**Kick-off: 500 W geared AC servo motor, 9:1**

Builders of indexing tables and feeders need to turn heavy loads accurately from a compact drive. We will make an AC servo motor with a gearbox for them, 3,000 a year.

**Performance**
- 500 W, 200 V three-phase, 9:1 reduction, motor speed up to 3,000 rpm.
- At the output: at least 18 N m continuous at 200 rpm, and 45 N m for starts and stops.
- The output must stand 54 N m, 2,060 N radial at mid-shaft and 1,030 N axial.
- Output bearings: 20,000 h at 200 rpm under 1,470 N radial at mid-shaft.
- Lost motion at the output: 6 arcmin at most.
- Load inertia: up to 0.9 kg m² at the output. The amplifier tunes reliably up to ten times the motor's own inertia.

**Room and surroundings**
- Length 380 mm at most, shaft included; mass 10.5 kg at most.
- Inside a 145 mm square centred on the output axis. Connectors may reach 130 mm from the axis on one side.
- Any attitude, 0 to 40 °C, IP54, no lubrication service.

**Interfaces**
- Machine: 90 H7 bore right through its plate, registering over 5 mm; four M8 screws on a 115 mm circle, entering 20 mm. Its hub takes a 24 h6 shaft, 40 mm usable, with an 8 × 7 key; the shaft ends 61 mm from the mounting face.
- Motors are also stocked alone and must be exchangeable without opening the gears. Motor face: 130 mm square, 110 h7 pilot 6 mm high, four 9 mm holes on 145 mm, plain 22 h6 shaft ending 70 mm from the face, its outer 55 mm usable.
- Amplifier: 3.2 A rms continuous, 8.1 A peak; 5 V encoder supply; 10,000 counts a motor turn over RS-485.
- Existing cables: MIL-DTL-5015 shell size 20, 4-pole power and 17-pole encoder.

**Our works**
We build motors and gearboxes. We broach straight teeth only, and we can neither nitride nor finish tooth flanks after hardening.

# The design

**What the output shaft sees**

The radial load acts 41 mm ahead of the mounting face. With bearing centres 1 mm and 43.5 mm behind that face, 2,060 N becomes 2,060 × 84.5 / 42.5 = 4.1 kN on the front bearing and 2.0 kN on the rear one. The running load of 1,470 N puts 2.9 kN on the front bearing.

At 54 N m the motor side carries 54 / 9 = 6 N m.

**Nine to one on the output's own line**

Direct drive would need about 45 / 6 = 7.5 times the active length of a 6 N m motor. Stator iron and copper alone would then weigh about 8.4 kg, which leaves only 2 kg for rotor, frame and bearings.

A parallel gear pair with a 12-tooth pinion of module 0.8 moves the motor 48 mm sideways, out of the 145 mm square. It also puts the whole load on one mesh, at about 1,600 MPa.

A single planetary stage stays in line and shares the load. A sun of 12 teeth, three planets of 42 and a fixed ring of 96 give 1 + 96 / 12 = 9. The planets orbit at 21.6 mm and clear each other by 3.2 mm.

**Teeth we can cut**

At 6 N m each sun mesh carries 6,000 / (3 × 4.8) = 417 N. Over 12.8 mm of effective width that is about 1,000 MPa, so sun and planets are case-hardened 16MnCr5. The ring's concave flanks see about 350 MPa, and tempered 42CrMo4 serves without nitriding. All teeth are straight, to suit the broach.

Twelve teeth would be undercut, so the sun is shifted by +0.5 and the planets and ring by -0.5. The sun has no bearing at its tip. It hangs on a 7 mm neck and settles between the planets.

Backlash is 0.02 mm a mesh, and needles picked by grade leave 0.01 mm of play: (0.02 + 0.01) / 21.6 is 4.8 arcmin.

**Holding the carrier at both ends**

Output shaft and carrier are one forging in 42CrMo4. A 6206 in the nose, rated 19.5 kN, gives (19.5 / 2.923)³ million turns, or 24,700 h at 200 rpm. A 6205, at about 14 kN, would give 9,200 h. Shoulders and circlips fix the 6206 both ways, and the thin 6812 behind floats.

The rear bearing could sit in the next casting, but then a bolted joint would lie between it and the teeth. I seat it in the ring gear itself, whose 84 mm spigot also centres that casting.

The ring is 88.12 mm in an 88 H7 housing bore, pressed in with the housing warmed. At the loosest fit, 0.07 mm of interference lasts to about 100 °C. Two pins back it up.

**A joint that lets the motor go**

A sun cut on the motor shaft would be shorter, but each motor change would open the gears. So an adapter carries a separate input shaft in a sealed 6006. Its slit hub grips the plain 22 mm shaft with one M6 bolt, reached through a plugged hole. At 12 N m the bolt pulls about 10 kN and the grip is about 0.12 × 10,000 × 0.022 = 26 N m.

The adapter has a 90 mm neck between two thick flanges. It is gravity die cast in A356 with two slides. The gear housing, motor flange, rear shield, encoder cover and connector box are thinner and are pressure die cast in A380. Bearing seats and registers are turned.

**Torque from 30 mm of stack**

The 130 mm face leaves room for a 118 mm stator. Twelve teeth with one coil each keep the end turns short, where a distributed winding would overlap. Eight crowned magnets face them across a 0.5 mm running gap.

Four coils of 48 turns a phase and 0.54 mWb a pole, taken at 0.9 T, give 1.5 × 4 × 192 × 0.866 × 0.00054 × √2 = 0.76 N m/A. That is 2.4 N m at 3.2 A and about 6 N m at 8.1 A. At 3,000 rpm the line EMF is about 0.76 × 314 / √3 = 138 V, below the 200 V supply.

**Inertia as a specification**

A load of 0.9 kg m² is 111 kg cm² at the motor, so the rotor needs 11.1. The solid C45 core gives 11.2 and the magnets 1.6, before the shafts are counted. About 4.5 of this comes from a 78 mm ring behind the magnets. Without it the target is missed.

**A frame with open corners**

A cast frame would need draft over its whole length. An extrusion in 6063 is straight, and its section leaves the four corners open so that a key reaches the motor's M8 screws. The stack is shrunk in with 0.18 mm of interference and clocked by a pin.

**Counting 10,000 steps**

An optical disc of 2,500 lines, read in quadrature, gives the counts. The encoder runs on its own two small bearings. A flat spring lets it follow the shaft's run-out but not turn. Its slots trim the phase by 6 degrees each way.

**Wires and seals**

Three phase leads run from the power socket to a keyed plug on the connection board. The earth lead has its own screw on bare frame metal. Five leads serve the encoder. Loops in the leads let box and cover stand aside while they are connected.

Lip seals close both shafts, and gaskets and O-rings close the joints. The gears are packed with grease, which suits any attitude.

**Build and motor change**

The ring gear goes into the warmed housing, then the loaded carrier, then its rear bearing. The adapter follows with input shaft and sun. Its four M8 screws are laid in from the side and driven through holes in its rear flange. The finished motor goes on last.

To change a motor, the fitter removes the plug, slackens the clamp bolt, takes out four M8 screws and draws the motor off. The input shaft stays in its bearing.

**Check against the memo**

- 500 W and 18 N m at 200 rpm: 2.38 × 9 × 0.97 = 20.8 N m at 222 rpm calculated; heating to be tested.
- 45 N m peak: 52 N m calculated; to be tested.
- 3,000 rpm: EMF leaves room; to be tested.
- 54 N m: key at 50 MPa, sun neck at 89 MPa, clamp at 26 N m against 6. Flank stress rises to an estimated 1,200 MPa if the sun sits 0.05 mm off centre, against about 1,500 for case-hardened steel; load sharing to be tested.
- 2,060 N radial and 1,030 N axial: met. The 24 mm shoulder and the circlip groove each see about 30 MPa nominal, or 120 with a fourfold notch effect, against some 400 in fatigue. The 6206 carries 4.1 kN of its 11.2 kN static capacity, and 1,030 N presses the shaft's circlip groove at 17 MPa.
- Bearing life: met, 24,700 h for the 6206 against 20,000. The 6812, rated about 11.9 kN, carries 1.45 kN and lasts longer.
- Lost motion: 4.8 arcmin nominal; to be tested across tolerances. The limit leaves under 0.008 mm for all errors, so those of the hardened flanks must be worked out first.
- Load inertia: met, with at least 12.8 kg cm² against 11.1.
- Length: met, 344 mm of 380. Cross size: met, 131 mm of 145. Connectors: met, 117 mm from the axis of 130.
- Mass: met, about 9.2 kg of 10.5.
- IP54: to be tested. The power socket's screw threads run into the box outside its O-ring and rely on thread lock.
- 0 to 40 °C and grease life: to be tested. At the tightest ring fit and 0 °C, the housing's pin grooves reach an estimated 165 MPa, about yield. The wall there must be thickened, or the interference cut with a closer bore, and the stress worked out again.
- Machine, motor-face, amplifier and cable interfaces: met by dimension and connector type, except for the phase plug below; the serial link is to be tested.

Three more weak spots remain. Straight, unfinished flanks will be noisier than ground helical ones. The input bearing and the motor's two make three on one line, so alignment depends on the registers; the bearing load from their tolerances is still to be calculated. The phase plug is rated 8 A, just under the 8.1 A peak. This stays open: its maker must confirm the short overload, or a larger plug must replace it.

design.py (build123d, millimetres) builds the pieces and their assembly, and ends with product, the parts list, where each made piece names the folder of its shop programs. Its other words: bodies: what moves as one, the first standing still; joins: how the copies of a body hold; joints: a tree, each at 0 in the pose drawn; flexible: thin and springy; couples: gears, screws, belts and cables; cables: drawn only; order: each copy with the way it comes from, and how far; show: about six seconds of the product at work; stands: false if it is held, hung or bolted down; mounted: what a wall, door or bench holds; planet: wheels on a carrier; in_place: wound, tied or threaded where it sits; yearly: how many are made in a year; spec: the ratings, loads, sizes and flows of such a product; drives: what moves each axis; tools: tool points with their payload; tolerances: datums, sizes and fits that matter, by piece. Part 1 of 3:

FILE: design.py
"""AC servo motor, 500 W, with a 9:1 planetary reducer.

Each piece is built about its own Z axis, with +Z toward the encoder, +X toward the sockets and +Y up.
A turned outline is a list of (diameter, z); a third value breaks that corner: a chamfer if positive, a radius if negative.
"""
from functools import cache
from math import acos, atan2, cos, degrees, hypot, pi, radians, sin, tan

from build123d import *


# ---------------------------------------------------------------- shop practice
LEAD = 0.5                      # lead-in chamfer
ROOT = -0.5                     # radius at the root of a turned shoulder
STOCK = 0.6                     # machining stock on pressure die castings
GRAVITY_STOCK = 1.2             # and on the gravity die casting
DRAFT = tan(radians(1))
BLEND = 0.8                     # radius of cast inside corners
POCKET_RIM, SCREW_BOSS_D, BOSS_WEB = 2.8, 14, 5     # what the cored flanges leave standing
SEAT = 0.01                     # k5 bearing seats lie this much over the bore
HOUSED = 0.012                  # M7 bores for outer rings lie this much under
SLIDING, BONDED = 0.012, 0.02   # play of a bearing ring that floats, and of one that is bonded
PITCH = {3: 0.5, 4: 0.7, 5: 0.8, 6: 1, 8: 1.25}
TAP_DRILL = {3: 2.5, 4: 3.3, 5: 4.2, 6: 5, 8: 6.8}
CLEAR = {3: 3.4, 4: 4.5, 5: 5.5, 6: 6.6, 8: 9}
CAP_HEAD = {3: (5.5, 2.5), 4: (7, 3), 5: (8.5, 4), 6: (10, 5), 8: (13, 6)}      # ISO 4762: head, key
CENTRE_HOLE = 4                 # 60 degree centres in the shafts' ends
GASKET_SHEET, GASKET = 1, 0.8   # rubber gaskets, free and squeezed
CORD, GLAND_DEPTH, GLAND_WIDTH = 1.5, 1.15, 2       # O-rings on the spigots

# ---------------------------------------------------------------- stations on the axis, from the motor's face
AXIS_HEIGHT = 65
MOUNT_FACE = -133
HOUSING_L, PAPER = 38, 0.5
PLATE_FRONT, PLATE_BACK = MOUNT_FACE + HOUSING_L + PAPER, -78
ADAPTER_FLANGE_T = 17.5
FLANGE_T, FRAME_L, SHIELD_T = 12, 86.5, 6
FRAME_END = FLANGE_T + FRAME_L
SHIELD_FACE = FRAME_END + SHIELD_T
MOTOR_L = 150
SEAM = 0.5                      # the chamfer that parts flange and frame
KEY_ANGLE = 235                 # where the output key points, from +X

# ---------------------------------------------------------------- ball bearings (bore, outside, width)
B6206, B6812, B6006 = (30, 62, 16), (60, 78, 10), (30, 55, 13)
B6205, B6203, B6801 = (25, 52, 15), (17, 40, 12), (12, 21, 5)
CORNER = {B6206: 1, B6812: 0.3, B6006: 1, B6205: 1, B6203: 0.6, B6801: 0.3}         # ISO 15: the least corner of the rings
SHAFT_CLIP = {25: (23.9, 1.2, 1.3), 30: (28.6, 1.5, 1.6)}                           # DIN 471: groove, thickness, groove width
BORE_CLIP = {52: (55, 2, 2.15), 55: (58, 2, 2.15), 62: (65, 2, 2.15)}               # DIN 472
OUTPUT_SEAL, MOTOR_SEAL = (28, 45, 7), (24, 40, 7)      # DIN 3760; each track is thinner than the bearing that passes over it
CLIP_LAND = 0.1                                         # the land before a shaft's circlip lies this much under the bearing's bore

# ---------------------------------------------------------------- gears
MODULE, PRESSURE_ANGLE, SHIFT = 0.8, 20, 0.5
BACKLASH = 0.02     # in each mesh, finished and fitted; with 0.01 of play on the needles the output has (0.02 + 0.01) / 21.6, or 4.8 arcmin
SUN_TEETH, PLANET_TEETH, PLANETS = 12, 42, 3
RING_TEETH = SUN_TEETH + 2 * PLANET_TEETH
RATIO = 1 + RING_TEETH / SUN_TEETH
ORBIT = MODULE * (SUN_TEETH + PLANET_TEETH) / 2
SUN_TIP = MODULE * (SUN_TEETH + 2 + 2 * SHIFT)
PLANET_TIP = MODULE * (PLANET_TEETH + 1.8 - 2 * SHIFT)
RING_TIP = MODULE * (RING_TEETH - 1.6 - 2 * SHIFT)
RING_ROOT = 2 * ORBIT + PLANET_TIP + MODULE / 2     # under the carrier bearing's seat, so that the broach passes it
TOOTH_LEAD = 0.6                        # the teeth's ends are chamfered to find their mesh
PLANET_W, PLANET_BORE = 14, 14.005      # the needles' outer race; the needles are picked by grade for 0.01 of play
PIN_D, PIN_L, PIN_AT = 10, 32, 12.5
PIN_DRILL, PIN_HOLE, PIN_BORED = 9.6, 9.97, 37
THRUST_D, THRUST_T, END_PLAY = 24, 1, 0.2
# The ring gear (z = 0 at its front) also seats the carrier's rear bearing and centres the adapter: no joint lies between its teeth and that bearing.
# Its nose slips into the housing, and the two pins find their grooves before the press begins.
RING_D, RING_W, RING_L, RING_AT, RING_TIGHT = 88, 20, 30.5, 18, 0.12     # the housing is warmed to take the ring, and still grips it at working heat
RING_NOSE_D, RING_NOSE_L, RING_SPIGOT_D, RING_SPIGOT_PLAY = 87.9, 3, 84, 0.01
RING_SHRINK = 0.01                      # of backlash, which the press takes and the broach adds
RING_SEAT_D = B6812[1] + SLIDING
RING_OUTSIDE = [(RING_NOSE_D, 0, LEAD), (RING_NOSE_D, RING_NOSE_L), (RING_D + RING_TIGHT, RING_NOSE_L + 1), (RING_D + RING_TIGHT, RING_W, 0.3),
                (RING_SPIGOT_D, RING_W, ROOT), (RING_SPIGOT_D, RING_L, LEAD)]
RING_BORE = [(RING_SEAT_D, RING_L, LEAD), (RING_SEAT_D, RING_W, ROOT), (RING_TIP - 0.2, RING_W - TOOTH_LEAD), (RING_TIP - 0.2, 0)]
DOWEL_D, DOWEL_L, RING_PIN_R, RING_PIN_ANGLES = 4, 8, 43.5, (15, 195)       # in the housing's solid wall, beside its cored corners; the ring wraps each pin by more than half

# ---------------------------------------------------------------- gear housing (z = 0 at the mounting face)
SQUARE, SQUARE_R = 98, 4
PILOT_D, PILOT_H, MOUNT_PCD = 90, 5, 115
NOSE_D, NOSE_H = 78, 15
BOSS_D, BOSS_H = 52, 18
SEAL_FLOOR, NOSE_BEARING_AT, NOSE_BOSS_END = -10.5, -7, 14
HOUSING_RIBS, RIB_T = 8, 3
HOUSING_BACK = [(140, HOUSING_L), (RING_D, HOUSING_L, LEAD), (RING_D, RING_AT, ROOT), (76, RING_AT)]
HOUSING_BORE = [(73, NOSE_BOSS_END), (B6206[1] - HOUSED, NOSE_BOSS_END, LEAD), (B6206[1] - HOUSED, NOSE_BEARING_AT, ROOT), (54, NOSE_BEARING_AT),
                (54, NOSE_BEARING_AT - 2, ROOT), (42, NOSE_BEARING_AT - 2), (42, SEAL_FLOOR - 1)]
HOUSING_GROOVE = (BORE_CLIP[62][0], NOSE_BEARING_AT + B6206[2], BORE_CLIP[62][2])       # diameter, from z, width
HOUSING_FRONT = [(PILOT_D - 2, -PILOT_H - 0.5), (PILOT_D, -PILOT_H + 0.5), (PILOT_D, 0, ROOT), (140, 0)]
HOUSING_SEAL = [(BOSS_D + 3, -BOSS_H), (OUTPUT_SEAL[1], -BOSS_H, LEAD), (OUTPUT_SEAL[1], SEAL_FLOOR, ROOT), (40, SEAL_FLOOR)]

# ---------------------------------------------------------------- output shaft and carrier (z = 0 at the mounting face)
TIP, OUTPUT_D, OUTPUT_L = -61, 24, 40       # 24 h6 with a DIN 6885 key
KEY_W, KEY_H, KEY_L = 8, 7, 30
KEYWAY_W, KEYWAY_L, KEYWAY_DEPTH = KEY_W - 0.03, 35, 4      # P9
CARRIER_D, CARRIER_SEAT_AT, CARRIER_END = 65, 38.5, 48.5
WINDOW_AT, WINDOW_L, WINDOW_W, WINDOW_R, WINDOW_FLOOR = RING_AT, PLANET_W + 2 * THRUST_T + END_PLAY, 38.5, 4.2, 6
CARRIER_BORE, CARRIER_BORE_AT = 26, 16.5
OUTPUT_OUTSIDE = [(CENTRE_HOLE, TIP), (OUTPUT_D, TIP, 1), (OUTPUT_D, TIP + OUTPUT_L, ROOT),
                  (OUTPUT_SEAL[0] - 2.7, TIP + OUTPUT_L), (OUTPUT_SEAL[0], TIP + OUTPUT_L + 3), (OUTPUT_SEAL[0], SEAL_FLOOR - 0.8),       # the seal's lead-in and track
                  (B6206[0] - CLIP_LAND, SEAL_FLOOR - 0.2), (B6206[0] - CLIP_LAND, NOSE_BEARING_AT - 1), (B6206[0] + SEAT, NOSE_BEARING_AT - 0.5),
                  (B6206[0] + SEAT, NOSE_BEARING_AT + B6206[2], -0.8), (38, NOSE_BEARING_AT + B6206[2]), (38, 12, -0.8), (60, 12, LEAD), (60, 15, -0.8),
                  (CARRIER_D, 15, LEAD), (CARRIER_D, CARRIER_SEAT_AT), (B6812[0] + SEAT, CARRIER_SEAT_AT), (B6812[0] + SEAT, CARRIER_END, LEAD)]
OUTPUT_BORE = [(CARRIER_BORE, CARRIER_END, LEAD), (CARRIER_BORE, CARRIER_BORE_AT, ROOT), (0, CARRIER_BORE_AT)]
CARRIER_RELIEF = (B6812[0] - 0.5, CARRIER_SEAT_AT, 1.5)     # for the thin ring's small corner and the grinding wheel
OUTPUT_GROOVE = (SHAFT_CLIP[30][0], NOSE_BEARING_AT - SHAFT_CLIP[30][2], SHAFT_CLIP[30][2])

# ---------------------------------------------------------------- adapter (z = 0 at the motor's face)
MOTOR_SQUARE, MOTOR_CORNERS = 130, 165      # 130 servo flange: pilot 110 h7 x 6, 4 x M8 on 145, shaft 22 h6 x 70
MOTOR_PILOT_D, MOTOR_PILOT_H, MOTOR_PCD = 110, 6, 145
MOTOR_SHAFT_D, MOTOR_SHAFT_L = 22, 70
PLATE_CORNERS, NECK_D, NECK_BLEND = 133, 90, 3.5
SCREW_LAND_D, LAND_STOCK = 100, 0.3     # the plate's back is faced outside this, for the screw heads
CARRIER_FLOOR = MOUNT_FACE + CARRIER_END + 0.6      # room for the floating bearing
INPUT_BEARING_AT, INPUT_BOSS_END, INPUT_BOSS_D, CAVITY_D = -74, -56, 63, 76
RECESS_DEPTH, PILOT_PLAY = MOTOR_PILOT_H + 0.6, 0.03
PILOT_CORD, PILOT_GLAND_D, PILOT_GLAND_DEPTH = 2.5, 100, 1.9        # the O-ring bears on the pilot's end, inside the driver's holes
PILOT_GLAND_FLOOR = -MOTOR_PILOT_H - PILOT_GLAND_DEPTH
CLAMP_AT, CLAMP_OFFSET = -41, 17
PLUG_D, PLUG_THREAD, PLUG_L = 10, 1, 8      # DIN 906 plug; its taper of 1 in 16, which seats it, is drawn parallel
PLUG_FACE, PLUG_SPOT_D, PLUG_SPOT = 39.5, 11, 39
ADAPTER_FRONT_BORE = [(140, PLATE_FRONT), (RING_SPIGOT_D + RING_SPIGOT_PLAY, PLATE_FRONT, 0.8), (RING_SPIGOT_D + RING_SPIGOT_PLAY, CARRIER_FLOOR, ROOT), (68, CARRIER_FLOOR)]
ADAPTER_RECESS = [(170, 0), (MOTOR_PILOT_D + PILOT_PLAY, 0, LEAD), (MOTOR_PILOT_D + PILOT_PLAY, -RECESS_DEPTH, ROOT), (PILOT_GLAND_D, -RECESS_DEPTH),
                  (PILOT_GLAND_D, PILOT_GLAND_FLOOR, ROOT), (CAVITY_D - 1, PILOT_GLAND_FLOOR)]
ADAPTER_BORE = [(B6006[1] + 2, INPUT_BOSS_END + 0.5), (B6006[1] - HOUSED, INPUT_BOSS_END - 0.5), (B6006[1] - HOUSED, INPUT_BEARING_AT, ROOT), (46, INPUT_BEARING_AT)]
ADAPTER_GROOVE = (BORE_CLIP[55][0], INPUT_BEARING_AT + B6006[2], BORE_CLIP[55][2])

# ---------------------------------------------------------------- input shaft (z = 0 at the clamp bolt) and sun pinion (z = 0 at its tip)
HUB_D, HUB_END, HUB_START = 48, 8, -14
INPUT_FRONT, INPUT_SEAT_AT = -42, INPUT_BEARING_AT - CLAMP_AT
SLIT_W, CROSS_SLIT_AT, BOLT_SEAT, BOLT_NOTCH_W = 1.5, -8, 8, 12
BALANCE_FLAT, BALANCE_ANGLE = 20.4, 77.5      # from the axis, and from +X: this flat balances slits, notch and bolt
SHANK_D, SHANK_TIGHT, SOCKET_FLOOR = 12, 0.025, -30.5
INPUT_OUTSIDE = [(B6006[0] + SEAT, INPUT_FRONT, 1), (B6006[0] + SEAT, INPUT_SEAT_AT + B6006[2], -0.8), (36, INPUT_SEAT_AT + B6006[2]),
                 (36, HUB_START, -2), (HUB_D, HUB_START, LEAD), (HUB_D, HUB_END, LEAD)]
INPUT_BORE = [(MOTOR_SHAFT_D + 0.02, HUB_END, LEAD), (MOTOR_SHAFT_D + 0.02, SOCKET_FLOOR, ROOT), (SHANK_D, SOCKET_FLOOR), (SHANK_D, INPUT_FRONT, LEAD)]
INPUT_GROOVE = (SHAFT_CLIP[30][0], INPUT_SEAT_AT - SHAFT_CLIP[30][2], SHAFT_CLIP[30][2])
# The sun has no bearing of its own: it floats on its slim neck and centres itself between the planets, which share the load.
SUN_AT = MOUNT_FACE + WINDOW_AT
SUN_TO, SUN_NECK_D = 15.5, 7
SUN_COLLAR = CLAMP_AT + INPUT_FRONT - SUN_AT
SUN_L = SUN_COLLAR + 11
SUN_OUTSIDE = [(0, 0), (SUN_TIP, 0, 1), (SUN_TIP, SUN_TO), (SUN_NECK_D, SUN_TO + 4.5, -3), (SUN_NECK_D, SUN_COLLAR - 2, -2), (15, SUN_COLLAR - 2, 0.3), (15, SUN_COLLAR),
               (SHANK_D + SHANK_TIGHT, SUN_COLLAR, ROOT), (SHANK_D + SHANK_TIGHT, SUN_L, LEAD), (0, SUN_L)]

# ---------------------------------------------------------------- motor frame (z = 0 at its front end)
TUBE_D, STRIP_HALF, LOBE_IN, LOBE_OUT = 131, 16.7, 24.8, 42.5
GROOVE_DEPTH = 0.45
TUBE_GROOVES = [17.5 + 1.45 * k for k in range(5)]      # from the middle of a side
LOBE_GROOVES = [35.2 + 1.45 * k for k in range(4)]
FLANK_GROOVES = [62.8 - 1.9 * k for k in range(7)]      # from the axis
EXTRUDED_BORE, STATOR_SEAT_D, REAR_SEAT_D = 114, 118, 116
STACK_AT, LAMINATIONS, LAMINATION_T = 31, 60, 0.5
STACK_L = LAMINATIONS * LAMINATION_T
STATOR_STOP = STACK_AT + STACK_L - FLANGE_T
FRAME_BORE = [(STATOR_SEAT_D + 1, 0), (STATOR_SEAT_D, 1), (STATOR_SEAT_D, STATOR_STOP), (REAR_SEAT_D, STATOR_STOP), (REAR_SEAT_D, FRAME_L - 1), (REAR_SEAT_D + 1, FRAME_L)]
FRAME_RELIEF = (STATOR_SEAT_D + 0.6, STATOR_STOP - 2, 2)
FRONT_SCREWS = [(58.5, 35), (-35, 58.5), (-58.5, -35), (35, -58.5)]
REAR_SCREWS = [(i * 60, j * 30) for i in (1, -1) for j in (1, -1)]
FRONT_THREAD, REAR_THREAD = 12, 10
BOX_AT, BOX_SCREW_ALONG, BOX_SCREW_ACROSS, BOX_THREAD = 68, 12, 27, 7
PLUG_WINDOW, EARTH, STATOR_PIN = (78, 0), (65, 12), (55, 0)             # station, height
PLUG_WINDOW_W, PLUG_WINDOW_L, PLUG_WINDOW_R = 20, 15, 3.5
BOX_SEAT_W, BOX_SEAT_DEPTH = 50, 0.3                                    # bare metal under the box and the earth lug
DOWEL_HOLE = DOWEL_D - 0.02                                             # reamed tight for the stator pin

# ---------------------------------------------------------------- front flange (z = 0 at the motor's face)
SPIGOT_L, FRONT_BEARING_AT, FRONT_BOSS_END, MOTOR_SEAL_FLOOR = 5, 5, 25, 1.5
FRONT_SPOT_D, FRONT_SPOT_DEPTH, FLANGE_RIBS, CORNER_POCKET_DEPTH = 10, 5.5, 8, 5
FLANGE_SPIGOT = [(108, FLANGE_T + SPIGOT_L), (STATOR_SEAT_D - PILOT_PLAY, FLANGE_T + SPIGOT_L, LEAD), (STATOR_SEAT_D - PILOT_PLAY, FLANGE_T, ROOT), (170, FLANGE_T)]
FLANGE_BORE = [(66, FRONT_BOSS_END), (B6205[1] - HOUSED, FRONT_BOSS_END, LEAD), (B6205[1] - HOUSED, FRONT_BEARING_AT, ROOT), (45, FRONT_BEARING_AT),
               (45, FRONT_BEARING_AT - 2, ROOT), (36, FRONT_BEARING_AT - 2), (36, MOTOR_SEAL_FLOOR - 1)]
FLANGE_GROOVE = (BORE_CLIP[52][0], FRONT_BEARING_AT + B6205[2], BORE_CLIP[52][2])
FLANGE_GLAND = (STATOR_SEAT_D - 2 * GLAND_DEPTH, FLANGE_T + 1.5, GLAND_WIDTH)
FLANGE_FRONT = [(36, -MOTOR_PILOT_H), (MOTOR_PILOT_D, -MOTOR_PILOT_H, LEAD), (MOTOR_PILOT_D, 0, ROOT), (170, 0)]
FLANGE_SEAL = [(MOTOR_SEAL[1] + 3, -MOTOR_PILOT_H), (MOTOR_SEAL[1], -MOTOR_PILOT_H, LEAD), (MOTOR_SEAL[1], MOTOR_SEAL_FLOOR, ROOT), (34, MOTOR_SEAL_FLOOR)]

# ---------------------------------------------------------------- rear shield (z = 0 at the frame's end)
ARM_HALF, ARM_R, ARM_BLEND = LOBE_OUT, 2, 5
REAR_BEARING_AT, REAR_BOSS_END = -14, -16
REAR_WAVE = (33, 39, 0.4, 1.5)      # wave washer: bore, outside, strip, fitted height
WAVE_FLOOR = REAR_BEARING_AT + B6203[2] + REAR_WAVE[3]
COVER_PCD, COVER_THREAD, SPRING_SCREW_R = 92, 8, 32
DISH_D, DISH_DEPTH = 56, 4
SHIELD_SPIGOT = [(102, -SPIGOT_L), (REAR_SEAT_D - PILOT_PLAY, -SPIGOT_L, LEAD), (REAR_SEAT_D - PILOT_PLAY, 0, ROOT), (160, 0)]
SHIELD_BORE = [(54, REAR_BOSS_END), (B6203[1] + SLIDING, REAR_BOSS_END, LEAD), (B6203[1] + SLIDING, WAVE_FLOOR, ROOT), (20, WAVE_FLOOR)]
SHIELD_GLAND = (REAR_SEAT_D - 2 * GLAND_DEPTH, -3.5, GLAND_WIDTH)
SHIELD_BACK = [(160, SHIELD_T), (DISH_D - 4, SHIELD_T)]

# ---------------------------------------------------------------- stator
TEETH, STATOR_BORE, STATOR_TIGHT = 12, 79.6, 0.18       # the frame is shrunk on at 150 C, and grips up to 125 C in its widest bore
TOOTH_W, SHOE_R, YOKE_R, SLOT_MOUTH = 11, 41.2, 52, 3.5
NOTCH_W, NOTCH_R = DOWEL_D + 0.04, 56.2     # rides over the frame's pin, clear of its tip, as the stack drops in, and clocks it
# Paper lines each slot from end to end, and the insulators' collars lap it; a wedge shuts the mouth and parts the two phases.
SLOT_PAPER, VARNISH, WEDGE_W, WEDGE_T, WEDGE_L = 0.18, 0.02, 5.2, 0.4, 38
LINER, LINER_LAP, INSULATOR_T, INSULATOR_H = 1.3, 5, 2, 10
INSULATOR_BORE, INSULATOR_D = 80.6, 111
COIL_FROM, COIL_TO, COIL_BUILD, WIRE_D = 42.5, 50.7, (4, 6), 0.8
LEAD_R, LEAD_SPREAD = 47, 9.7
BOARD_T, RING_BOARD_D, RING_BOARD_BORE, LEAD_HOLE = 1.6, 112, 84, 1.1
PHASE_R, PHASE_PITCH, PHASE_HOLE = 47.5, 5.08, 1.2      # the keyed header faces the frame's window
PHASE_MOUTH, PHASE_PLUG_L, PHASE_WIRE_AT = 8, 9, 4.5    # from its pins to its mouth; the plug beyond that; the wires over the board
LATCH_AT, LATCH_L, LATCH_W, LATCH_H, NOSE_TOP = 5, 2, 3, 0.35, 6.4     # the plug's barb, which catches in the header's roof

# ---------------------------------------------------------------- rotor (the shaft's z = 0 at the motor's face, the core's at its front)
POLES, MAGNET_T, MAGNET_L, BAND_T = 8, 3, 31, 0.3
MAGNET_W, MAGNET_CROWN = 22, 26     # crowned magnets of this width hold the cogging to 0.04 N m, under 2% of the rated torque
CORE_AT, CORE_L, CORE_D, CORE_BORE, CORE_TIGHT, CORE_SEAT_FROM, CORE_SEAT_TO = 27, 54, 72, 28, 0.05, 4, 40
PUTTY_D = 56        # the recess in each end of the core takes balancing putty
ROTOR_D = CORE_D + 2 * MAGNET_T
MAGNET_AT = STACK_AT + (STACK_L - MAGNET_L) / 2
MAGNET_STOP = MAGNET_AT + MAGNET_L - CORE_AT
CORE_OUTSIDE = [(CORE_D, 0, LEAD), (CORE_D, MAGNET_STOP, ROOT), (ROTOR_D, MAGNET_STOP, 0.3), (ROTOR_D, CORE_L, LEAD)]      # the thick end is the inertia ring
CORE_INSIDE = [(PUTTY_D, CORE_L, LEAD), (PUTTY_D, CORE_SEAT_TO, -2), (CORE_BORE, CORE_SEAT_TO, LEAD),
               (CORE_BORE, CORE_SEAT_FROM, 1), (PUTTY_D, CORE_SEAT_FROM, -1), (PUTTY_D, 0, LEAD)]
COLLAR_END = CORE_AT + CORE_SEAT_FROM
ENCODER_SHOULDER, STUB_D, STUB_END, STUB_THREAD = SHIELD_FACE - 2.6, 8, 111, 8
REAR_SEAT_AT = FRAME_END + REAR_BEARING_AT
SHAFT_FRONT = [(CENTRE_HOLE, -MOTOR_SHAFT_L), (MOTOR_SHAFT_D, -MOTOR_SHAFT_L, LEAD),
               (MOTOR_SHAFT_D, -10), (MOTOR_SEAL[0], -6.5), (MOTOR_SEAL[0], MOTOR_SEAL_FLOOR),      # the seal's lead-in and track
               (B6205[0] - CLIP_LAND, MOTOR_SEAL_FLOOR + 0.5), (B6205[0] - CLIP_LAND, FRONT_BEARING_AT - 1), (B6205[0] + SEAT, FRONT_BEARING_AT - 0.5),
               (B6205[0] + SEAT, FRONT_BEARING_AT + B6205[2], -0.8), (32, FRONT_BEARING_AT + B6205[2])]
SHAFT_REAR = [(32, COLLAR_END), (CORE_BORE + CORE_TIGHT, COLLAR_END, -0.8), (CORE_BORE + CORE_TIGHT, CORE_AT + CORE_SEAT_TO, 1), (22, CORE_AT + CORE_SEAT_TO, -0.8),
              (22, REAR_SEAT_AT), (B6203[0] + SEAT, REAR_SEAT_AT, ROOT), (B6203[0] + SEAT, REAR_SEAT_AT + B6203[2], LEAD), (14, REAR_SEAT_AT + B6203[2], ROOT),
              (14, ENCODER_SHOULDER), (STUB_D - 0.02, ENCODER_SHOULDER, ROOT), (STUB_D - 0.02, STUB_END, LEAD), (3.4, STUB_END)]
SHAFT_GROOVE = (SHAFT_CLIP[25][0], FRONT_BEARING_AT - SHAFT_CLIP[25][2], SHAFT_CLIP[25][2])

# ---------------------------------------------------------------- encoder (z = 0 on the back of its spring)
SPRING_T, SPRING_D, SPRING_BORE, SPRING_EAR_R, BASE_SCREW_R = 0.4, 54.4, 29, 3.2, 22
SPRING_FRAME, LINK_W, LINK_HALF, TRIM = 18, 1, 14, 6        # half the floating frame; its links; degrees of trim each way in the slots
ENCODER_AT = SHIELD_FACE + SPRING_T
ENCODER_D, BASE_TOP, BASE_HUB_D, PAD_H, PAD_HALF, PAD_FROM = 56, 7.5, 26, 1, 4, 18.6
DUST_H, DUST_WALL, DUST_SKIRT, POST_R, POST_D, POST_ANGLES = 13, 1.5, 1.5, 24, 6.4, (60, 165, 300)
BASE_PILOT_D = ENCODER_D - 2 * DUST_WALL - 0.4      # centres the dust ring, and with it the LED and the board
ENCODER_WAVE = (17.5, 20.5, 0.2, 1)                 # between the outer rings: 14 N of preload
ENCODER_BEARING_AT, ENCODER_BEARING_PITCH = -2, B6801[2] + ENCODER_WAVE[3]
ENCODER_BEARING_END = ENCODER_BEARING_AT + ENCODER_BEARING_PITCH + B6801[2]
BASE_FRONT = [(18, ENCODER_BEARING_AT - 1), (BASE_HUB_D, ENCODER_BEARING_AT - 1, 0.3), (BASE_HUB_D, 0, ROOT), (ENCODER_D, 0, 0.3)]
BASE_BACK = [(ENCODER_D, BASE_TOP - DUST_SKIRT - 0.5, 0.3), (BASE_PILOT_D, BASE_TOP - DUST_SKIRT - 0.5, ROOT), (BASE_PILOT_D, BASE_TOP, 0.3),
             (BASE_HUB_D, BASE_TOP, ROOT), (BASE_HUB_D, ENCODER_BEARING_END, 0.3)]
BASE_BORE = [(B6801[1] + BONDED, ENCODER_BEARING_END, 0.3), (B6801[1] + BONDED, ENCODER_BEARING_AT, -0.25), (18, ENCODER_BEARING_AT)]
DISC_AT, DISC_D, DISC_T, TRACK_R = 10.5, 40, 1, 17.5        # the chrome side runs 0.4 over the detector's window
HUB_FRONT = ENCODER_SHOULDER - ENCODER_AT
HUB_TOP, HUB_FLATS, HUB_FLATS_L, HUB_SCREW_SEAT, HUB_SCREW_ROOM = 26.5, 10, 3.5, 12.5, 6.5      # flats over the board, to phase and hold the hub by
HUB_OUTSIDE = [(B6801[0] - BONDED, HUB_FRONT, 0.3), (B6801[0] - BONDED, ENCODER_BEARING_END, -0.25), (14.5, ENCODER_BEARING_END), (14.5, DISC_AT - 1, -0.25),
               (20, DISC_AT - 1), (20, DISC_AT), (12, DISC_AT, -0.25), (12, HUB_TOP, LEAD)]
HUB_BORE = [(HUB_SCREW_ROOM, HUB_TOP), (HUB_SCREW_ROOM, HUB_SCREW_SEAT), (CLEAR[3], HUB_SCREW_SEAT), (CLEAR[3], 7), (STUB_D, 7, -0.25), (STUB_D, HUB_FRONT, LEAD)]
LED_ANGLE, LED_SEAT, LED_TUBE_FROM, LED_PITCH, LED_HOLE = 240, 10.5, 5, 2.54, 0.7
LED_CAN, LED_FLANGE, LED_FLANGE_T = 4.7, 5.4, 0.4           # TO-46
BOARD_BORE, PLUG_AT, PLUG_PITCH = 14, 23.8, 1.25
DETECTOR_FROM, DETECTOR_TO, DETECTOR_SPAN = 13.7, 26, (-66, 37)     # radii, and degrees from the LED
DETECTOR_ARM_TO, DETECTOR_ARM_END = 20.3, -92                       # the arm that reaches the second pin
DETECTOR_PIN_D, DETECTOR_PIN_HOLE, DETECTOR_PIN_L, DETECTOR_PIN_R, DETECTOR_PIN_ANGLES = 2.5, 2.48, 6, 17, (26, -80)
HEADER_R, HEADER_ANGLE, HEADER_PITCH, HEADER_PIN, HEADER_HOLE = 22.2, 200, 2, 0.5, 1
HEADER_NETS = ["V", "U", "W", "Z", "B", "A", "LED", "+5V", "GND"]

# ---------------------------------------------------------------- encoder cover (z = 0 on its gasket), connector box and sockets
COVER_D, COVER_WALL, COVER_EDGE = 80, 2.5, 2.5
COVER_L = MOTOR_L - SHIELD_FACE - GASKET
FOOT_SQUARE, FOOT_CORNERS, FOOT_T = 84, 104, 4
RECESS_D, COVER_RECESS_W, BOX_RECESS_W, LAND_D = 85, 50, 46, 9      # the gaskets lie in recesses, and the screws clamp on lands beside them
TOWER_FACE, TOWER_HALF, TOWER_H, TOWER_SOCKET, SOCKET_WALL = 58, 21.5, 42, 21, 5
BOX_SIDE, BOX_H, BOX_FOOT = 43, 31, 64
SOCKET_SQUARE, SOCKET_T, SOCKET_PITCH, SOCKET_HOLE, SOCKET_THREAD, SOCKET_H, CUP_DEPTH = 38, 2.3, 29.4, 30, 31.75, 18, 12      # MIL-DTL-5015 shell 20
SOCKET_CORD, SOCKET_GLAND_D, SOCKET_GLAND_DEPTH, SERRATED_T = 2, 34.6, 1.5, 0.6       # the power socket's flange seats on bare metal, round an O-ring
POWER_PINS = [(i * 4, j * 4) for i, j in ((1, 1), (1, -1), (-1, -1), (-1, 1))]
SIGNAL_PINS = [(9.5 * cos(radians(30 * k)), 9.5 * sin(radians(30 * k))) for k in range(12)] + [(4.2 * cos(radians(72 * k)), 4.2 * sin(radians(72 * k))) for k in range(5)]
SPRING_WASHER_T, LUG_T, POWER_LEAD_D, SIGNAL_LEAD_D = 1.2, 0.8, 1.8, 1


# ================================================================ sketches and cutters
def polar(r, angle):
    return r * cos(radians(angle)), r * sin(radians(angle))


def turned_by(point, angle):
    return polar(hypot(*point), degrees(atan2(point[1], point[0])) + angle)


def diagonals(pcd):
    return [polar(pcd / 2, 45 + 90 * k) for k in range(4)]


def square_of(a, b):
    return [(i * a, j * b) for i, j in ((1, 1), (-1, 1), (-1, -1), (1, -1))]


def contour(points):
    """A turned outline with its corners broken, as (point, centre) in radius and z; with a centre, an arc leads to the point."""
    at, out = [Vector(p[0] / 2, p[1]) for p in points], []
    for k, point in enumerate(points):
        size = point[2] if len(point) > 2 else 0
        if not size:
            out.append((at[k], None))
            continue
        back, on = (at[k - 1] - at[k]).normalized(), (at[(k + 1) % len(at)] - at[k]).normalized()
        half = acos(back.dot(on)) / 2
        leg = size if size > 0 else -size / tan(half)
        out += [(at[k] + back * leg, None), (at[k] + on * leg, None if size > 0 else at[k] + (back + on).normalized() * (-size / sin(half)))]
    return out


def section(points):
    """The half section inside a closed turned outline, on the XZ plane."""
    path = contour(points)
    with BuildSketch(Plane.XZ) as sketch:
        with BuildLine():
            for (a, _), (b, centre) in zip(path, path[1:] + path[:1]):
                if centre is not None:
                    ThreePointArc(a, centre + ((a + b) / 2 - centre).normalized() * (a - centre).length, b)
                elif (b - a).length > 1e-6:
                    Line(a, b)
        make_face()
    return sketch.sketch


def beyond(points, way):
    """The half section of all that lies on one side (way = 1 or -1 in z) of an open outline."""
    far = way * (max(way * p[1] for p in points) + 30)
    return section([*points, (points[-1][0], far), (points[0][0], far)])


def groove(size, skin):
    """The half section of a groove (diameter, from z, width) in a round face of diameter skin."""
    d, z, width = size
    out = skin + (skin - d)
    return section([(d, z), (d, z + width), (out, z + width), (out, z)])


def cut_square(side, corners, z):
    """A square whose corners are turned off."""
    with BuildSketch(Plane.XY.offset(z)) as sketch:
        Rectangle(side, side)
        Circle(corners / 2, mode=Mode.INTERSECT)
    return sketch.sketch


def rounded(length, width, radius, z, x=0):
    with BuildSketch(Plane.XY.offset(z)) as sketch:
        with Locations((x, 0)):
            RectangleRounded(length, width, radius)
    return sketch.sketch


def flat(points, z=0):
    return Face(Wire.make_polygon([(*p, z) for p in points]))


def drill_depth(d, thread):
    """A blind hole's full diameter goes this deep under a thread of that length."""
    return thread + 2 * PITCH[d]


@cache
def tapped(d, thread):
    """A blind tapped hole, from z = 0 down."""
    core, deep = TAP_DRILL[d], drill_depth(d, thread)
    with BuildPart() as hole:
        revolve(section([(0, 0), (d, 0), (d, -thread), (core, -thread), (core, -deep), (0, -deep - 0.3 * core)]), Axis.Z)
    return hole.part


@cache
def rib(r0, r1, z0, z1, thickness=RIB_T):
    """A radial rib along +X, standing from z0 to z1, with draft."""
    lean = 2 * DRAFT * abs(z1 - z0)
    with BuildPart() as web:
        loft([flat([(r0, -w), (r1, -w), (r1, w), (r0, w)], z) for w, z in ((thickness / 2 + lean, z0), (thickness / 2, z1))], ruled=True)
    return web.part


def flanks(teeth, shift, low, high, thinner):
    """For each tooth, its two involute flanks from diameter low to high and back; the first tooth is centred on +X."""
    alpha, pitch_r = radians(PRESSURE_ANGLE), MODULE * teeth / 2
    base = pitch_r * cos(alpha)
    involute = lambda r: tan(acos(base / r)) - acos(base / r)
    half = (MODULE * (pi / 2 + 2 * shift * tan(alpha)) - thinner) / 2 / pitch_r + involute(pitch_r)
    start = max(low / 2, base)
    flank = [(r, degrees(half - involute(r))) for r in (start + (high / 2 - start) * f for f in (0, 0.22, 0.47, 0.73, 1))]
    flank = [(low / 2, flank[0][1])] * (low / 2 < base) + flank
    return [([polar(r, 360 * k / teeth - a) for r, a in flank], [polar(r, 360 * k / teeth + a) for r, a in flank[::-1]]) for k in range(teeth)]


def toothed(teeth, z):
    """The face inside a ring of flanks."""
    curves = [flank for tooth in teeth for flank in tooth]
    with BuildSketch(Plane.XY.offset(z)) as sketch:
        with BuildLine():
            for flank, following in zip(curves, curves[1:] + curves[:1]):
                Spline(*flank)
                Line(flank[-1], following[0])
        make_face()
    return sketch.sketch


def root_diameter(teeth, shift):
    return MODULE * (teeth - 2.5 + 2 * shift)


RING_SPACES = flanks(RING_TEETH, -SHIFT, RING_TIP, RING_ROOT, -BACKLASH / 2 - RING_SHRINK)
RING_PINS = [polar(RING_PIN_R, a) for a in RING_PIN_ANGLES]


# ================================================================ reducer
def corner_cores(side, pcd, inner, z0, z1, rim=POCKET_RIM, web=BOSS_WEB):
    """Core out a square flange from z0 to z1, between its rim, the radius inner and the screws' bosses with their webs."""
    corner = 1.5
    with BuildSketch() as pockets:
        Rectangle(side - 2 * rim, side - 2 * rim)
        Circle(inner, mode=Mode.SUBTRACT)
        with PolarLocations(pcd / 2 + SCREW_BOSS_D / 2, 4, 45):
            SlotCenterToCenter(SCREW_BOSS_D, SCREW_BOSS_D, mode=Mode.SUBTRACT)
        with PolarLocations(pcd / 4, 4, 45):
            Rectangle(pcd / 2, web, mode=Mode.SUBTRACT)
    middles = [face.outer_wire().offset_2d(-corner) for face in pockets.faces()]
    cores = [Solid.make_loft([Pos(Z=z) * wire.offset_2d(r) for r, z in ((corner, z0), (corner - 0.15 - DRAFT * abs(z1 - z0), z1))], ruled=True) for wire in middles]
    return [core.fillet(0.6, core.edges().filter_by_position(Axis.Z, z1 - 0.01, z1 + 0.01)) for core in cores]


@cache
def housing_casting():
    back, narrow = HOUSING_L + STOCK, SQUARE - 2 * DRAFT * HOUSING_L
    pockets = corner_cores(SQUARE, MOUNT_PCD, RING_D / 2 + 2.5, back, 4)
    with BuildPart() as casting:
        loft([rounded(narrow, narrow, SQUARE_R, -STOCK), rounded(SQUARE, SQUARE, SQUARE_R, back)], ruled=True)
        fillet(casting.edges().group_by(Axis.Z)[0], 2)
        revolve(section([(0, -BOSS_H - STOCK), (BOSS_D, -BOSS_H - STOCK), (BOSS_D + 0.4, -NOSE_H, -1), (NOSE_D - 0.6, -NOSE_H, -1.5), (NOSE_D, -PILOT_H, -1.5),
                         (PILOT_D + 1, -PILOT_H), (PILOT_D + 1.2, -STOCK, -0.6), (PILOT_D + 2.5, -STOCK), (PILOT_D + 2.5, 0), (0, 0)]), Axis.Z)
        # ring seat, the pocket round the bearing boss, bearing and seal bores
        revolve(section([(0, back), (RING_D - 0.8, back), (RING_D - 2.2, 2, -2), (72, -1, -1.5), (71, NOSE_BOSS_END + STOCK), (61.2, NOSE_BOSS_END + STOCK),
                         (60.2, NOSE_BEARING_AT + STOCK, -0.6), (53.2, NOSE_BEARING_AT + STOCK), (53, NOSE_BEARING_AT - 1.5, -0.6), (41, NOSE_BEARING_AT - 1.5),
                         (40.6, SEAL_FLOOR - STOCK), (43.4, SEAL_FLOOR - STOCK, -0.6), (44, -BOSS_H - STOCK), (0, -BOSS_H - STOCK)]), Axis.Z, mode=Mode.SUBTRACT)
        # a ring recess keeps the nose thin
        revolve(section([(BOSS_D + 3, -NOSE_H), (BOSS_D + 3.6, -NOSE_H + 3.5, -1), (NOSE_D - 9, -NOSE_H + 3.5, -1), (NOSE_D - 8.4, -NOSE_H)]), Axis.Z, mode=Mode.SUBTRACT)
        # the ring gear stops on the ribs' outer ends
        with PolarLocations(0, HOUSING_RIBS):
            add(rib(34, 45, -2, RING_AT + STOCK))
        fillet(casting.edges(Select.NEW).filter_by_position(Axis.Z, -2, NOSE_BOSS_END), BLEND)
        revolve(section([(0, NOSE_BOSS_END + STOCK), (77.6, NOSE_BOSS_END + STOCK, -BLEND), (78, RING_AT + 1), (0, RING_AT + 1)]), Axis.Z, mode=Mode.SUBTRACT)
        # cored leads for the corner threads
        lead = revolve(section([(0, -STOCK), (6.2, -STOCK), (5, HOUSING_L / 2), (6.2, back), (0, back)]), Axis.Z, mode=Mode.PRIVATE)
        with Locations(*diagonals(MOUNT_PCD)):
            add(lead, mode=Mode.SUBTRACT)
        add(pockets, mode=Mode.SUBTRACT)
    return casting.part


def make_gear_housing():
    with BuildPart() as housing:
        add(housing_casting())
        for cut, way in ((HOUSING_BACK, 1), (HOUSING_BORE + [(0, SEAL_FLOOR - 1)], 1), (HOUSING_FRONT, -1), (HOUSING_SEAL, -1)):
            revolve(beyond(cut, way), Axis.Z, mode=Mode.SUBTRACT)
        revolve(groove(HOUSING_GROOVE, B6206[1]), Axis.Z, mode=Mode.SUBTRACT)
        # M8 right through: the machine's screws from the front, the adapter's from the back
        with Locations(*diagonals(MOUNT_PCD)):
            Hole(4)
        with BuildSketch(Plane.XY.offset(HOUSING_L)):
            with Locations(*RING_PINS):
                Circle(DOWEL_D / 2)
        extrude(amount=RING_AT - HOUSING_L, mode=Mode.SUBTRACT)
    return housing.part


def make_housing_gasket():
    with BuildPart() as gasket:
        with BuildSketch():
            add(cut_square(SQUARE - 0.6, PLATE_CORNERS - 1, 0))
            Circle(RING_D / 2 + 0.5, mode=Mode.SUBTRACT)
            with Locations(*diagonals(MOUNT_PCD)):
                Circle(CLEAR[8] / 2, mode=Mode.SUBTRACT)
        extrude(amount=PAPER)
    return gasket.part


def make_ring_gear():
    with BuildPart() as ring:
        revolve(section(RING_OUTSIDE + RING_BORE), Axis.Z)
        extrude(toothed(RING_SPACES, 0), RING_L, mode=Mode.SUBTRACT)
        with BuildSketch():
            with Locations(*RING_PINS):
                Circle(DOWEL_D / 2)
        extrude(amount=DOWEL_L, mode=Mode.SUBTRACT)
    return ring.part


def make_output_shaft():
    with BuildPart() as shaft:
        revolve(section([(0, TIP + 0.866 * CENTRE_HOLE), *OUTPUT_OUTSIDE, *OUTPUT_BORE]), Axis.Z)
        revolve(groove(OUTPUT_GROOVE, B6206[0]), Axis.Z, mode=Mode.SUBTRACT)
        revolve(groove(CARRIER_RELIEF, B6812[0]), Axis.Z, mode=Mode.SUBTRACT)
        with BuildSketch(Plane.YZ.offset(OUTPUT_D / 2 - KEYWAY_DEPTH)):
            with Locations((0, TIP)):
                SlotOverall(2 * KEYWAY_L, KEYWAY_W, rotation=90)
        extrude(amount=KEY_H, mode=Mode.SUBTRACT)
        for k in range(PLANETS):
            with BuildSketch(Plane.YZ.rotated((0, 0, 360 / PLANETS * k)).offset(WINDOW_FLOOR)):
                with Locations((0, WINDOW_AT + WINDOW_L / 2)):
                    RectangleRounded(WINDOW_W, WINDOW_L, WINDOW_R)
            extrude(amount=CARRIER_D / 2, mode=Mode.SUBTRACT)
        with Locations((0, 0, CARRIER_END)):
            with PolarLocations(ORBIT, PLANETS):
                CounterBoreHole(PIN_DRILL / 2, PIN_HOLE / 2, PIN_BORED, PIN_BORED + 0.5)
    return shaft.part


def make_planet():
    with BuildPart() as planet:
        revolve(section([(PLANET_BORE, 0, 0.3), (PLANET_TIP, 0, TOOTH_LEAD), (PLANET_TIP, PLANET_W, TOOTH_LEAD), (PLANET_BORE, PLANET_W, 0.3)]), Axis.Z)
        extrude(toothed(flanks(PLANET_TEETH, -SHIFT, root_diameter(PLANET_TEETH, -SHIFT), PLANET_TIP + 0.2, BACKLASH / 2), -1), PLANET_W + 2, mode=Mode.INTERSECT)
    return planet.part


def make_sun_pinion():
    with BuildPart() as sun:
        revolve(section(SUN_OUTSIDE), Axis.Z)
        with BuildSketch():
            Circle(SUN_TIP)
            add(toothed(flanks(SUN_TEETH, SHIFT, root_diameter(SUN_TEETH, SHIFT), SUN_TIP + 0.1, BACKLASH / 2), 0), mode=Mode.SUBTRACT)
        extrude(amount=SUN_TO + 4, mode=Mode.SUBTRACT)
    return sun.part


def make_input_shaft():
    with BuildPart() as shaft:
        revolve(section(INPUT_OUTSIDE + INPUT_BORE), Axis.Z)
        revolve(groove(INPUT_GROOVE, B6006[0]), Axis.Z, mode=Mode.SUBTRACT)
        # the slit, and the cross slit that frees the clamp's jaws
        with Locations((0, 0, CROSS_SLIT_AT)):
            Box(SLIT_W, HUB_D, HUB_D, align=(Align.CENTER, Align.MAX, Align.MIN), mode=Mode.SUBTRACT)
            Box(2 * HUB_D, HUB_D, SLIT_W, align=(Align.CENTER, Align.MAX, Align.MAX), mode=Mode.SUBTRACT)
        for d, way in ((6, 1), (CLEAR[6], -1)):
            with BuildSketch(Plane.YZ):
                with Locations((-CLAMP_OFFSET, 0)):
                    Circle(d / 2)
            extrude(amount=way * HUB_D / 2, mode=Mode.SUBTRACT)
        # the notch for the bolt's head
        with BuildSketch(Plane.YZ.offset(-BOLT_SEAT)):
            SlotCenterPoint((-HUB_D / 2, 0), (-CLAMP_OFFSET, 0), BOLT_NOTCH_W)
        extrude(amount=-HUB_D / 2, mode=Mode.SUBTRACT)
        with Locations(Rot(0, 0, BALANCE_ANGLE) * Pos(BALANCE_FLAT, 0)):
            Box(HUB_D, HUB_D, HUB_D, align=(Align.MIN, Align.CENTER, Align.CENTER), mode=Mode.SUBTRACT)
    return shaft.part

@cache
def adapter_casting():
    stock = GRAVITY_STOCK
    front, floor, half, web = PLATE_FRONT - stock, PILOT_GLAND_FLOOR + stock, MOTOR_SQUARE / 2, INPUT_BEARING_AT - 5
    pockets = corner_cores(MOTOR_SQUARE, MOTOR_PCD, 60.5, stock, -12, rim=5, web=SCREW_BOSS_D)
    with BuildPart() as casting:
        loft([cut_square(SQUARE - 0.6, PLATE_CORNERS - 0.6, front), cut_square(SQUARE + 0.1, PLATE_CORNERS + 0.1, PLATE_BACK + 2)], ruled=True)
        loft([cut_square(MOTOR_SQUARE + 0.1, MOTOR_CORNERS + 0.1, -ADAPTER_FLANGE_T - 2), cut_square(MOTOR_SQUARE - 0.6, MOTOR_CORNERS - 0.6, stock)], ruled=True)
        # the faces between the flanges have draft for two slides
        with BuildSketch(Plane.XZ):
            Polygon(*[(x, PLATE_BACK + LAND_STOCK + (SQUARE / 2 - abs(x)) * DRAFT) for x in (-90, 0, 90)],
                    *[(x, -ADAPTER_FLANGE_T - (half - abs(x)) * DRAFT) for x in (90, 0, -90)], align=None)
        extrude(amount=90, both=True, mode=Mode.SUBTRACT)
        with BuildSketch(Plane.XY.offset(PLATE_FRONT)):
            Circle(NECK_D / 2)
        extrude(amount=-PLATE_FRONT)
        fillet([e for e in casting.edges() if all(abs(hypot((e @ t).X, (e @ t).Y) - NECK_D / 2) < 0.01 for t in (0, 0.3, 1)) and e.length > NECK_D], NECK_BLEND)
        # the ring gear's register, the bearing seat, the clamp's room and the motor's recess
        revolve(section([(0, front), (RING_SPIGOT_D - 2 * stock, front), (RING_SPIGOT_D - 2 * stock - 0.6, CARRIER_FLOOR - stock, -1.5), (71.6, CARRIER_FLOOR - stock),
                         (71.2, web, -2), (48.4, web), (48, INPUT_BEARING_AT + stock), (B6006[1] - 2 * stock - 0.6, INPUT_BEARING_AT + stock, -1.5),
                         (B6006[1] - 2 * stock, INPUT_BOSS_END), (INPUT_BOSS_D, INPUT_BOSS_END, -1), (INPUT_BOSS_D + 0.8, INPUT_BEARING_AT + 2, -2),
                         (CAVITY_D - 2, INPUT_BEARING_AT + 2, -2), (CAVITY_D + 0.2, -ADAPTER_FLANGE_T - 2, -8), (PILOT_GLAND_D - 9, floor, -1.5), (PILOT_GLAND_D - 4 * stock, floor, -1.5),
                         (PILOT_GLAND_D - 2 * stock, -RECESS_DEPTH + stock), (MOTOR_PILOT_D - 2 * stock - 0.4, -RECESS_DEPTH + stock, -1.5), (MOTOR_PILOT_D - 2 * stock, stock), (0, stock)]), Axis.Z, mode=Mode.SUBTRACT)
        add(pockets, mode=Mode.SUBTRACT)
    return casting.part


def make_adapter():
    with BuildPart() as adapter:
        add(adapter_casting())
        for cut, way in ((ADAPTER_FRONT_BORE, -1), (ADAPTER_RECESS, 1), (ADAPTER_BORE, 1)):
            revolve(beyond(cut, way), Axis.Z, mode=Mode.SUBTRACT)
        revolve(groove(ADAPTER_GROOVE, B6006[1]), Axis.Z, mode=Mode.SUBTRACT)
        revolve(groove((SCREW_LAND_D, PLATE_BACK, 6), 120), Axis.Z, mode=Mode.SUBTRACT)
        # the housing screws' holes run on through the motor's flange, for a straight driver
        with Locations(*diagonals(MOUNT_PCD)):
            Hole(CLEAR[8] / 2)
        with BuildSketch():
            with Locations(*diagonals(MOTOR_PCD)):
                Circle(4)
        extrude(amount=-ADAPTER_FLANGE_T - 2, mode=Mode.SUBTRACT)
        # the way in to the clamp bolt
        for start, d in ((-20, PLUG_D), (-PLUG_SPOT, PLUG_SPOT_D)):
            with BuildSketch(Plane.YZ.offset(start)):
                with Locations((-CLAMP_OFFSET, CLAMP_AT)):
                    Circle(d / 2)
            extrude(amount=-30, mode=Mode.SUBTRACT)
    return adapter.part


# ================================================================ motor
@cache
def flange_casting():
    back, rim, boss = FLANGE_T + STOCK, FLANGE_T + SPIGOT_L + STOCK, FRONT_BOSS_END + STOCK
    pockets = corner_cores(MOTOR_SQUARE, MOTOR_PCD, 58.7, -STOCK, CORNER_POCKET_DEPTH)
    with BuildPart() as casting:
        loft([cut_square(MOTOR_SQUARE - 0.5, MOTOR_CORNERS - 0.5, -STOCK), cut_square(MOTOR_SQUARE, MOTOR_CORNERS, back)], ruled=True)
        revolve(section([(0, -MOTOR_PILOT_H - STOCK), (MOTOR_PILOT_D + 1, -MOTOR_PILOT_H - STOCK), (MOTOR_PILOT_D + 1.2, -STOCK, -BLEND), (124, -STOCK),
                         (124, back), (STATOR_SEAT_D + 1.2, back, -BLEND), (STATOR_SEAT_D + 1, rim), (70, rim), (70, boss), (0, boss)]), Axis.Z)
        revolve(section([(61.6, boss), (63, 0, -2), (100, 0, -3), (110, 5, -3), (111, rim), (111, boss)]), Axis.Z, mode=Mode.SUBTRACT)
        revolve(section([(46, -MOTOR_PILOT_H - STOCK), (46.6, -2.5, -1), (57.4, -2.5, -1), (58, -MOTOR_PILOT_H - STOCK)]), Axis.Z, mode=Mode.SUBTRACT)
        revolve(section([(0, boss), (51.2, boss), (50.2, FRONT_BEARING_AT + STOCK, -BLEND), (44, FRONT_BEARING_AT + STOCK), (43.6, FRONT_BEARING_AT - 1.5, -BLEND),
                         (35, FRONT_BEARING_AT - 1.5), (34.6, MOTOR_SEAL_FLOOR - STOCK), (38.4, MOTOR_SEAL_FLOOR - STOCK, -BLEND), (39, -MOTOR_PILOT_H - STOCK),
                         (0, -MOTOR_PILOT_H - STOCK)]), Axis.Z, mode=Mode.SUBTRACT)
        with PolarLocations(0, FLANGE_RIBS, 180 / FLANGE_RIBS):
            add(rib(29, 58, -0.5, FLANGE_T))
        fillet(casting.edges(Select.NEW), BLEND)
        add(pockets, mode=Mode.SUBTRACT)
        with Locations(*[(*p, -STOCK) for p in diagonals(MOTOR_PCD)]):
            Cone(4.1, 3.6, FLANGE_T + 2 * STOCK, align=(Align.CENTER, Align.CENTER, Align.MIN), mode=Mode.SUBTRACT)
    return casting.part


def make_front_flange():
    with BuildPart() as flange:
        add(flange_casting())
        for cut, way in ((FLANGE_SPIGOT, 1), (FLANGE_BORE + [(0, MOTOR_SEAL_FLOOR - 1)], 1), (FLANGE_FRONT, -1), (FLANGE_SEAL, -1)):
            revolve(beyond(cut, way), Axis.Z, mode=Mode.SUBTRACT)
        chamfer(max(flange.faces().filter_by_position(Axis.Z, FLANGE_T, FLANGE_T), key=lambda f: f.area).outer_wire().edges(), SEAM)
        revolve(groove(FLANGE_GROOVE, B6205[1]), Axis.Z, mode=Mode.SUBTRACT)
        revolve(groove(FLANGE_GLAND, STATOR_SEAT_D), Axis.Z, mode=Mode.SUBTRACT)
        with Locations(*diagonals(MOTOR_PCD)):
            Hole(CLEAR[8] / 2)
        with Locations(Rot(180, 0, 0)):
            with Locations(*[(x, -y) for x, y in FRONT_SCREWS]):
                CounterBoreHole(CLEAR[5] / 2, FRONT_SPOT_D / 2, FRONT_SPOT_DEPTH, FLANGE_T)
    return flange.part


def frame_outline():
    """The extrusion's outside. Each eighth runs from the middle of a side over tube and lobe to the open corner."""
    half, g = MOTOR_SQUARE / 2, GROOVE_DEPTH
    tube = lambda t: ((TUBE_D / 2) ** 2 - t ** 2) ** 0.5
    strip = [(tube(STRIP_HALF), STRIP_HALF), *[p for t in TUBE_GROOVES for p in ((tube(t - g), t - g), (tube(t) - g, t - 0.15), (tube(t + g), t + g))],
             (tube(LOBE_IN - 0.4), LOBE_IN - 0.4), (half - 0.4, LOBE_IN), (half, LOBE_IN + 0.4)]
    lobe = [p for t in LOBE_GROOVES for p in ((half, t - g), (half - g, t), (half, t + g))]
    lobe += [(half - 1 + x, LOBE_OUT - 1 + y) for x, y in (polar(1, a) for a in (0, 30, 60, 90))]
    lobe += [p for h in FLANK_GROOVES for p in ((h + g, LOBE_OUT), (h, LOBE_OUT - g), (h - g, LOBE_OUT))]
    lobe += [(tube(LOBE_OUT), LOBE_OUT), polar(TUBE_D / 2, 43.5)]
    sides = [lobe] + 3 * [strip + lobe]     # the side that carries the connector box is flat
    return [turned_by(p, 90 * k) for k, side in enumerate(sides) for p in [(x, -y) for x, y in side[::-1]] + side]


def on_socket_side(station, height):
    """A place on the connector box's seat, in the frame's coordinates."""
    return Plane((MOTOR_SQUARE / 2 - BOX_SEAT_DEPTH, height, station - FLANGE_T), x_dir=(0, 1, 0), z_dir=(1, 0, 0)).location


BOX_SCREWS = [(BOX_AT + a, b) for a, b in square_of(BOX_SCREW_ALONG, BOX_SCREW_ACROSS)]


def make_frame():
    with BuildPart() as frame:
        extrude(flat(frame_outline()), FRAME_L, dir=(0, 0, 1))
        revolve(section([(0, 0), *FRAME_BORE, (0, FRAME_L)]), Axis.Z, mode=Mode.SUBTRACT)
        revolve(groove(FRAME_RELIEF, STATOR_SEAT_D), Axis.Z, mode=Mode.SUBTRACT)
        with Locations(*[Pos(*p) * Rot(180, 0, 0) for p in FRONT_SCREWS]):
            add(tapped(5, FRONT_THREAD), mode=Mode.SUBTRACT)
        with Locations(*[(*p, FRAME_L) for p in REAR_SCREWS]):
            add(tapped(4, REAR_THREAD), mode=Mode.SUBTRACT)
        with Locations(on_socket_side(BOX_AT, 0)):
            Box(MOTOR_SQUARE, BOX_SEAT_W, 1, align=(Align.CENTER, Align.CENTER, Align.MIN), mode=Mode.SUBTRACT)
        with Locations(*[on_socket_side(*p) for p in BOX_SCREWS]):
            add(tapped(4, BOX_THREAD), mode=Mode.SUBTRACT)
        for place, d in ((EARTH, 4), (STATOR_PIN, DOWEL_HOLE)):
            with Locations(on_socket_side(*place)):
                Hole(d / 2, 12)
        with BuildSketch(on_socket_side(*PLUG_WINDOW)):
            RectangleRounded(PLUG_WINDOW_W, PLUG_WINDOW_L, PLUG_WINDOW_R)
        extrude(amount=-12, mode=Mode.SUBTRACT)
    return frame.part


def shield_outline(inset, z):
    with BuildSketch(Plane.XY.offset(z)) as sketch:
        Rectangle(MOTOR_SQUARE - 2 * inset, 2 * (ARM_HALF - inset))
        Rectangle(2 * (ARM_HALF - inset), MOTOR_SQUARE - 2 * inset)
        Circle(TUBE_D / 2 - 0.5 - inset)
        Rectangle(MOTOR_SQUARE - 2 * inset, MOTOR_SQUARE - 2 * inset, mode=Mode.INTERSECT)
        corners = sketch.vertices().group_by(lambda v: round(hypot(v.X, v.Y)))
        fillet(corners[0], ARM_BLEND)
        fillet(sketch.vertices().group_by(lambda v: round(hypot(v.X, v.Y)))[-1], ARM_R)
    return sketch.sketch


@cache
def shield_casting():
    back, rim, boss = SHIELD_T + STOCK, -SPIGOT_L - STOCK, REAR_BOSS_END - STOCK
    with BuildPart() as casting:
        loft([shield_outline(0, -STOCK), shield_outline(0.25, back)], ruled=True)
        fillet(casting.edges().group_by(Axis.Z)[-1], 1.5)
        revolve(section([(REAR_SEAT_D + 1.4, 0), (REAR_SEAT_D + 1, rim), (106.6, rim), (106, 0)]), Axis.Z)
        revolve(section([(0, 0), (51, 0), (50, boss), (0, boss)]), Axis.Z)
        revolve(section([(0, boss), (39.2, boss), (38.4, WAVE_FLOOR - STOCK, -BLEND), (22, WAVE_FLOOR - STOCK), (22.4, SHIELD_T - DISH_DEPTH),
                         (DISH_D - 0.4, SHIELD_T - DISH_DEPTH, -1), (DISH_D, back), (0, back)]), Axis.Z, mode=Mode.SUBTRACT)
        with PolarLocations(0, 4, 45):
            add(rib(23, 54.5, 0, -4))
        with Locations(*[(*p, 0) for p in diagonals(COVER_PCD)]):
            Cone(4.2, 4.6, 6.5, align=(Align.CENTER, Align.CENTER, Align.MAX))
        fillet([e for e in casting.edges().filter_by_position(Axis.Z, -STOCK - 0.01, -STOCK + 0.01) if (e @ 0.5).length < REAR_SEAT_D / 2 + 1], BLEND)
        # cored leads for the cover's threads
        with Locations(*[(*p, back) for p in diagonals(COVER_PCD)]):
            Cone(1.25, 1.55, 7.5, align=(Align.CENTER, Align.CENTER, Align.MAX), mode=Mode.SUBTRACT)
    return casting.part


def make_rear_shield():
    with BuildPart() as shield:
        add(shield_casting())
        for cut, way in ((SHIELD_SPIGOT, -1), (SHIELD_BORE, -1), (SHIELD_BACK, 1)):
            revolve(beyond(cut, way), Axis.Z, mode=Mode.SUBTRACT)
        revolve(groove(SHIELD_GLAND, REAR_SEAT_D), Axis.Z, mode=Mode.SUBTRACT)
        with Locations(*REAR_SCREWS):
            Hole(CLEAR[4] / 2)
        with Locations(*[(*p, SHIELD_T) for p in diagonals(COVER_PCD)]):
            add(tapped(4, COVER_THREAD), mode=Mode.SUBTRACT)
        with Locations((0, SPRING_SCREW_R), (0, -SPRING_SCREW_R)):
            Hole(1.5)
    return shield.part
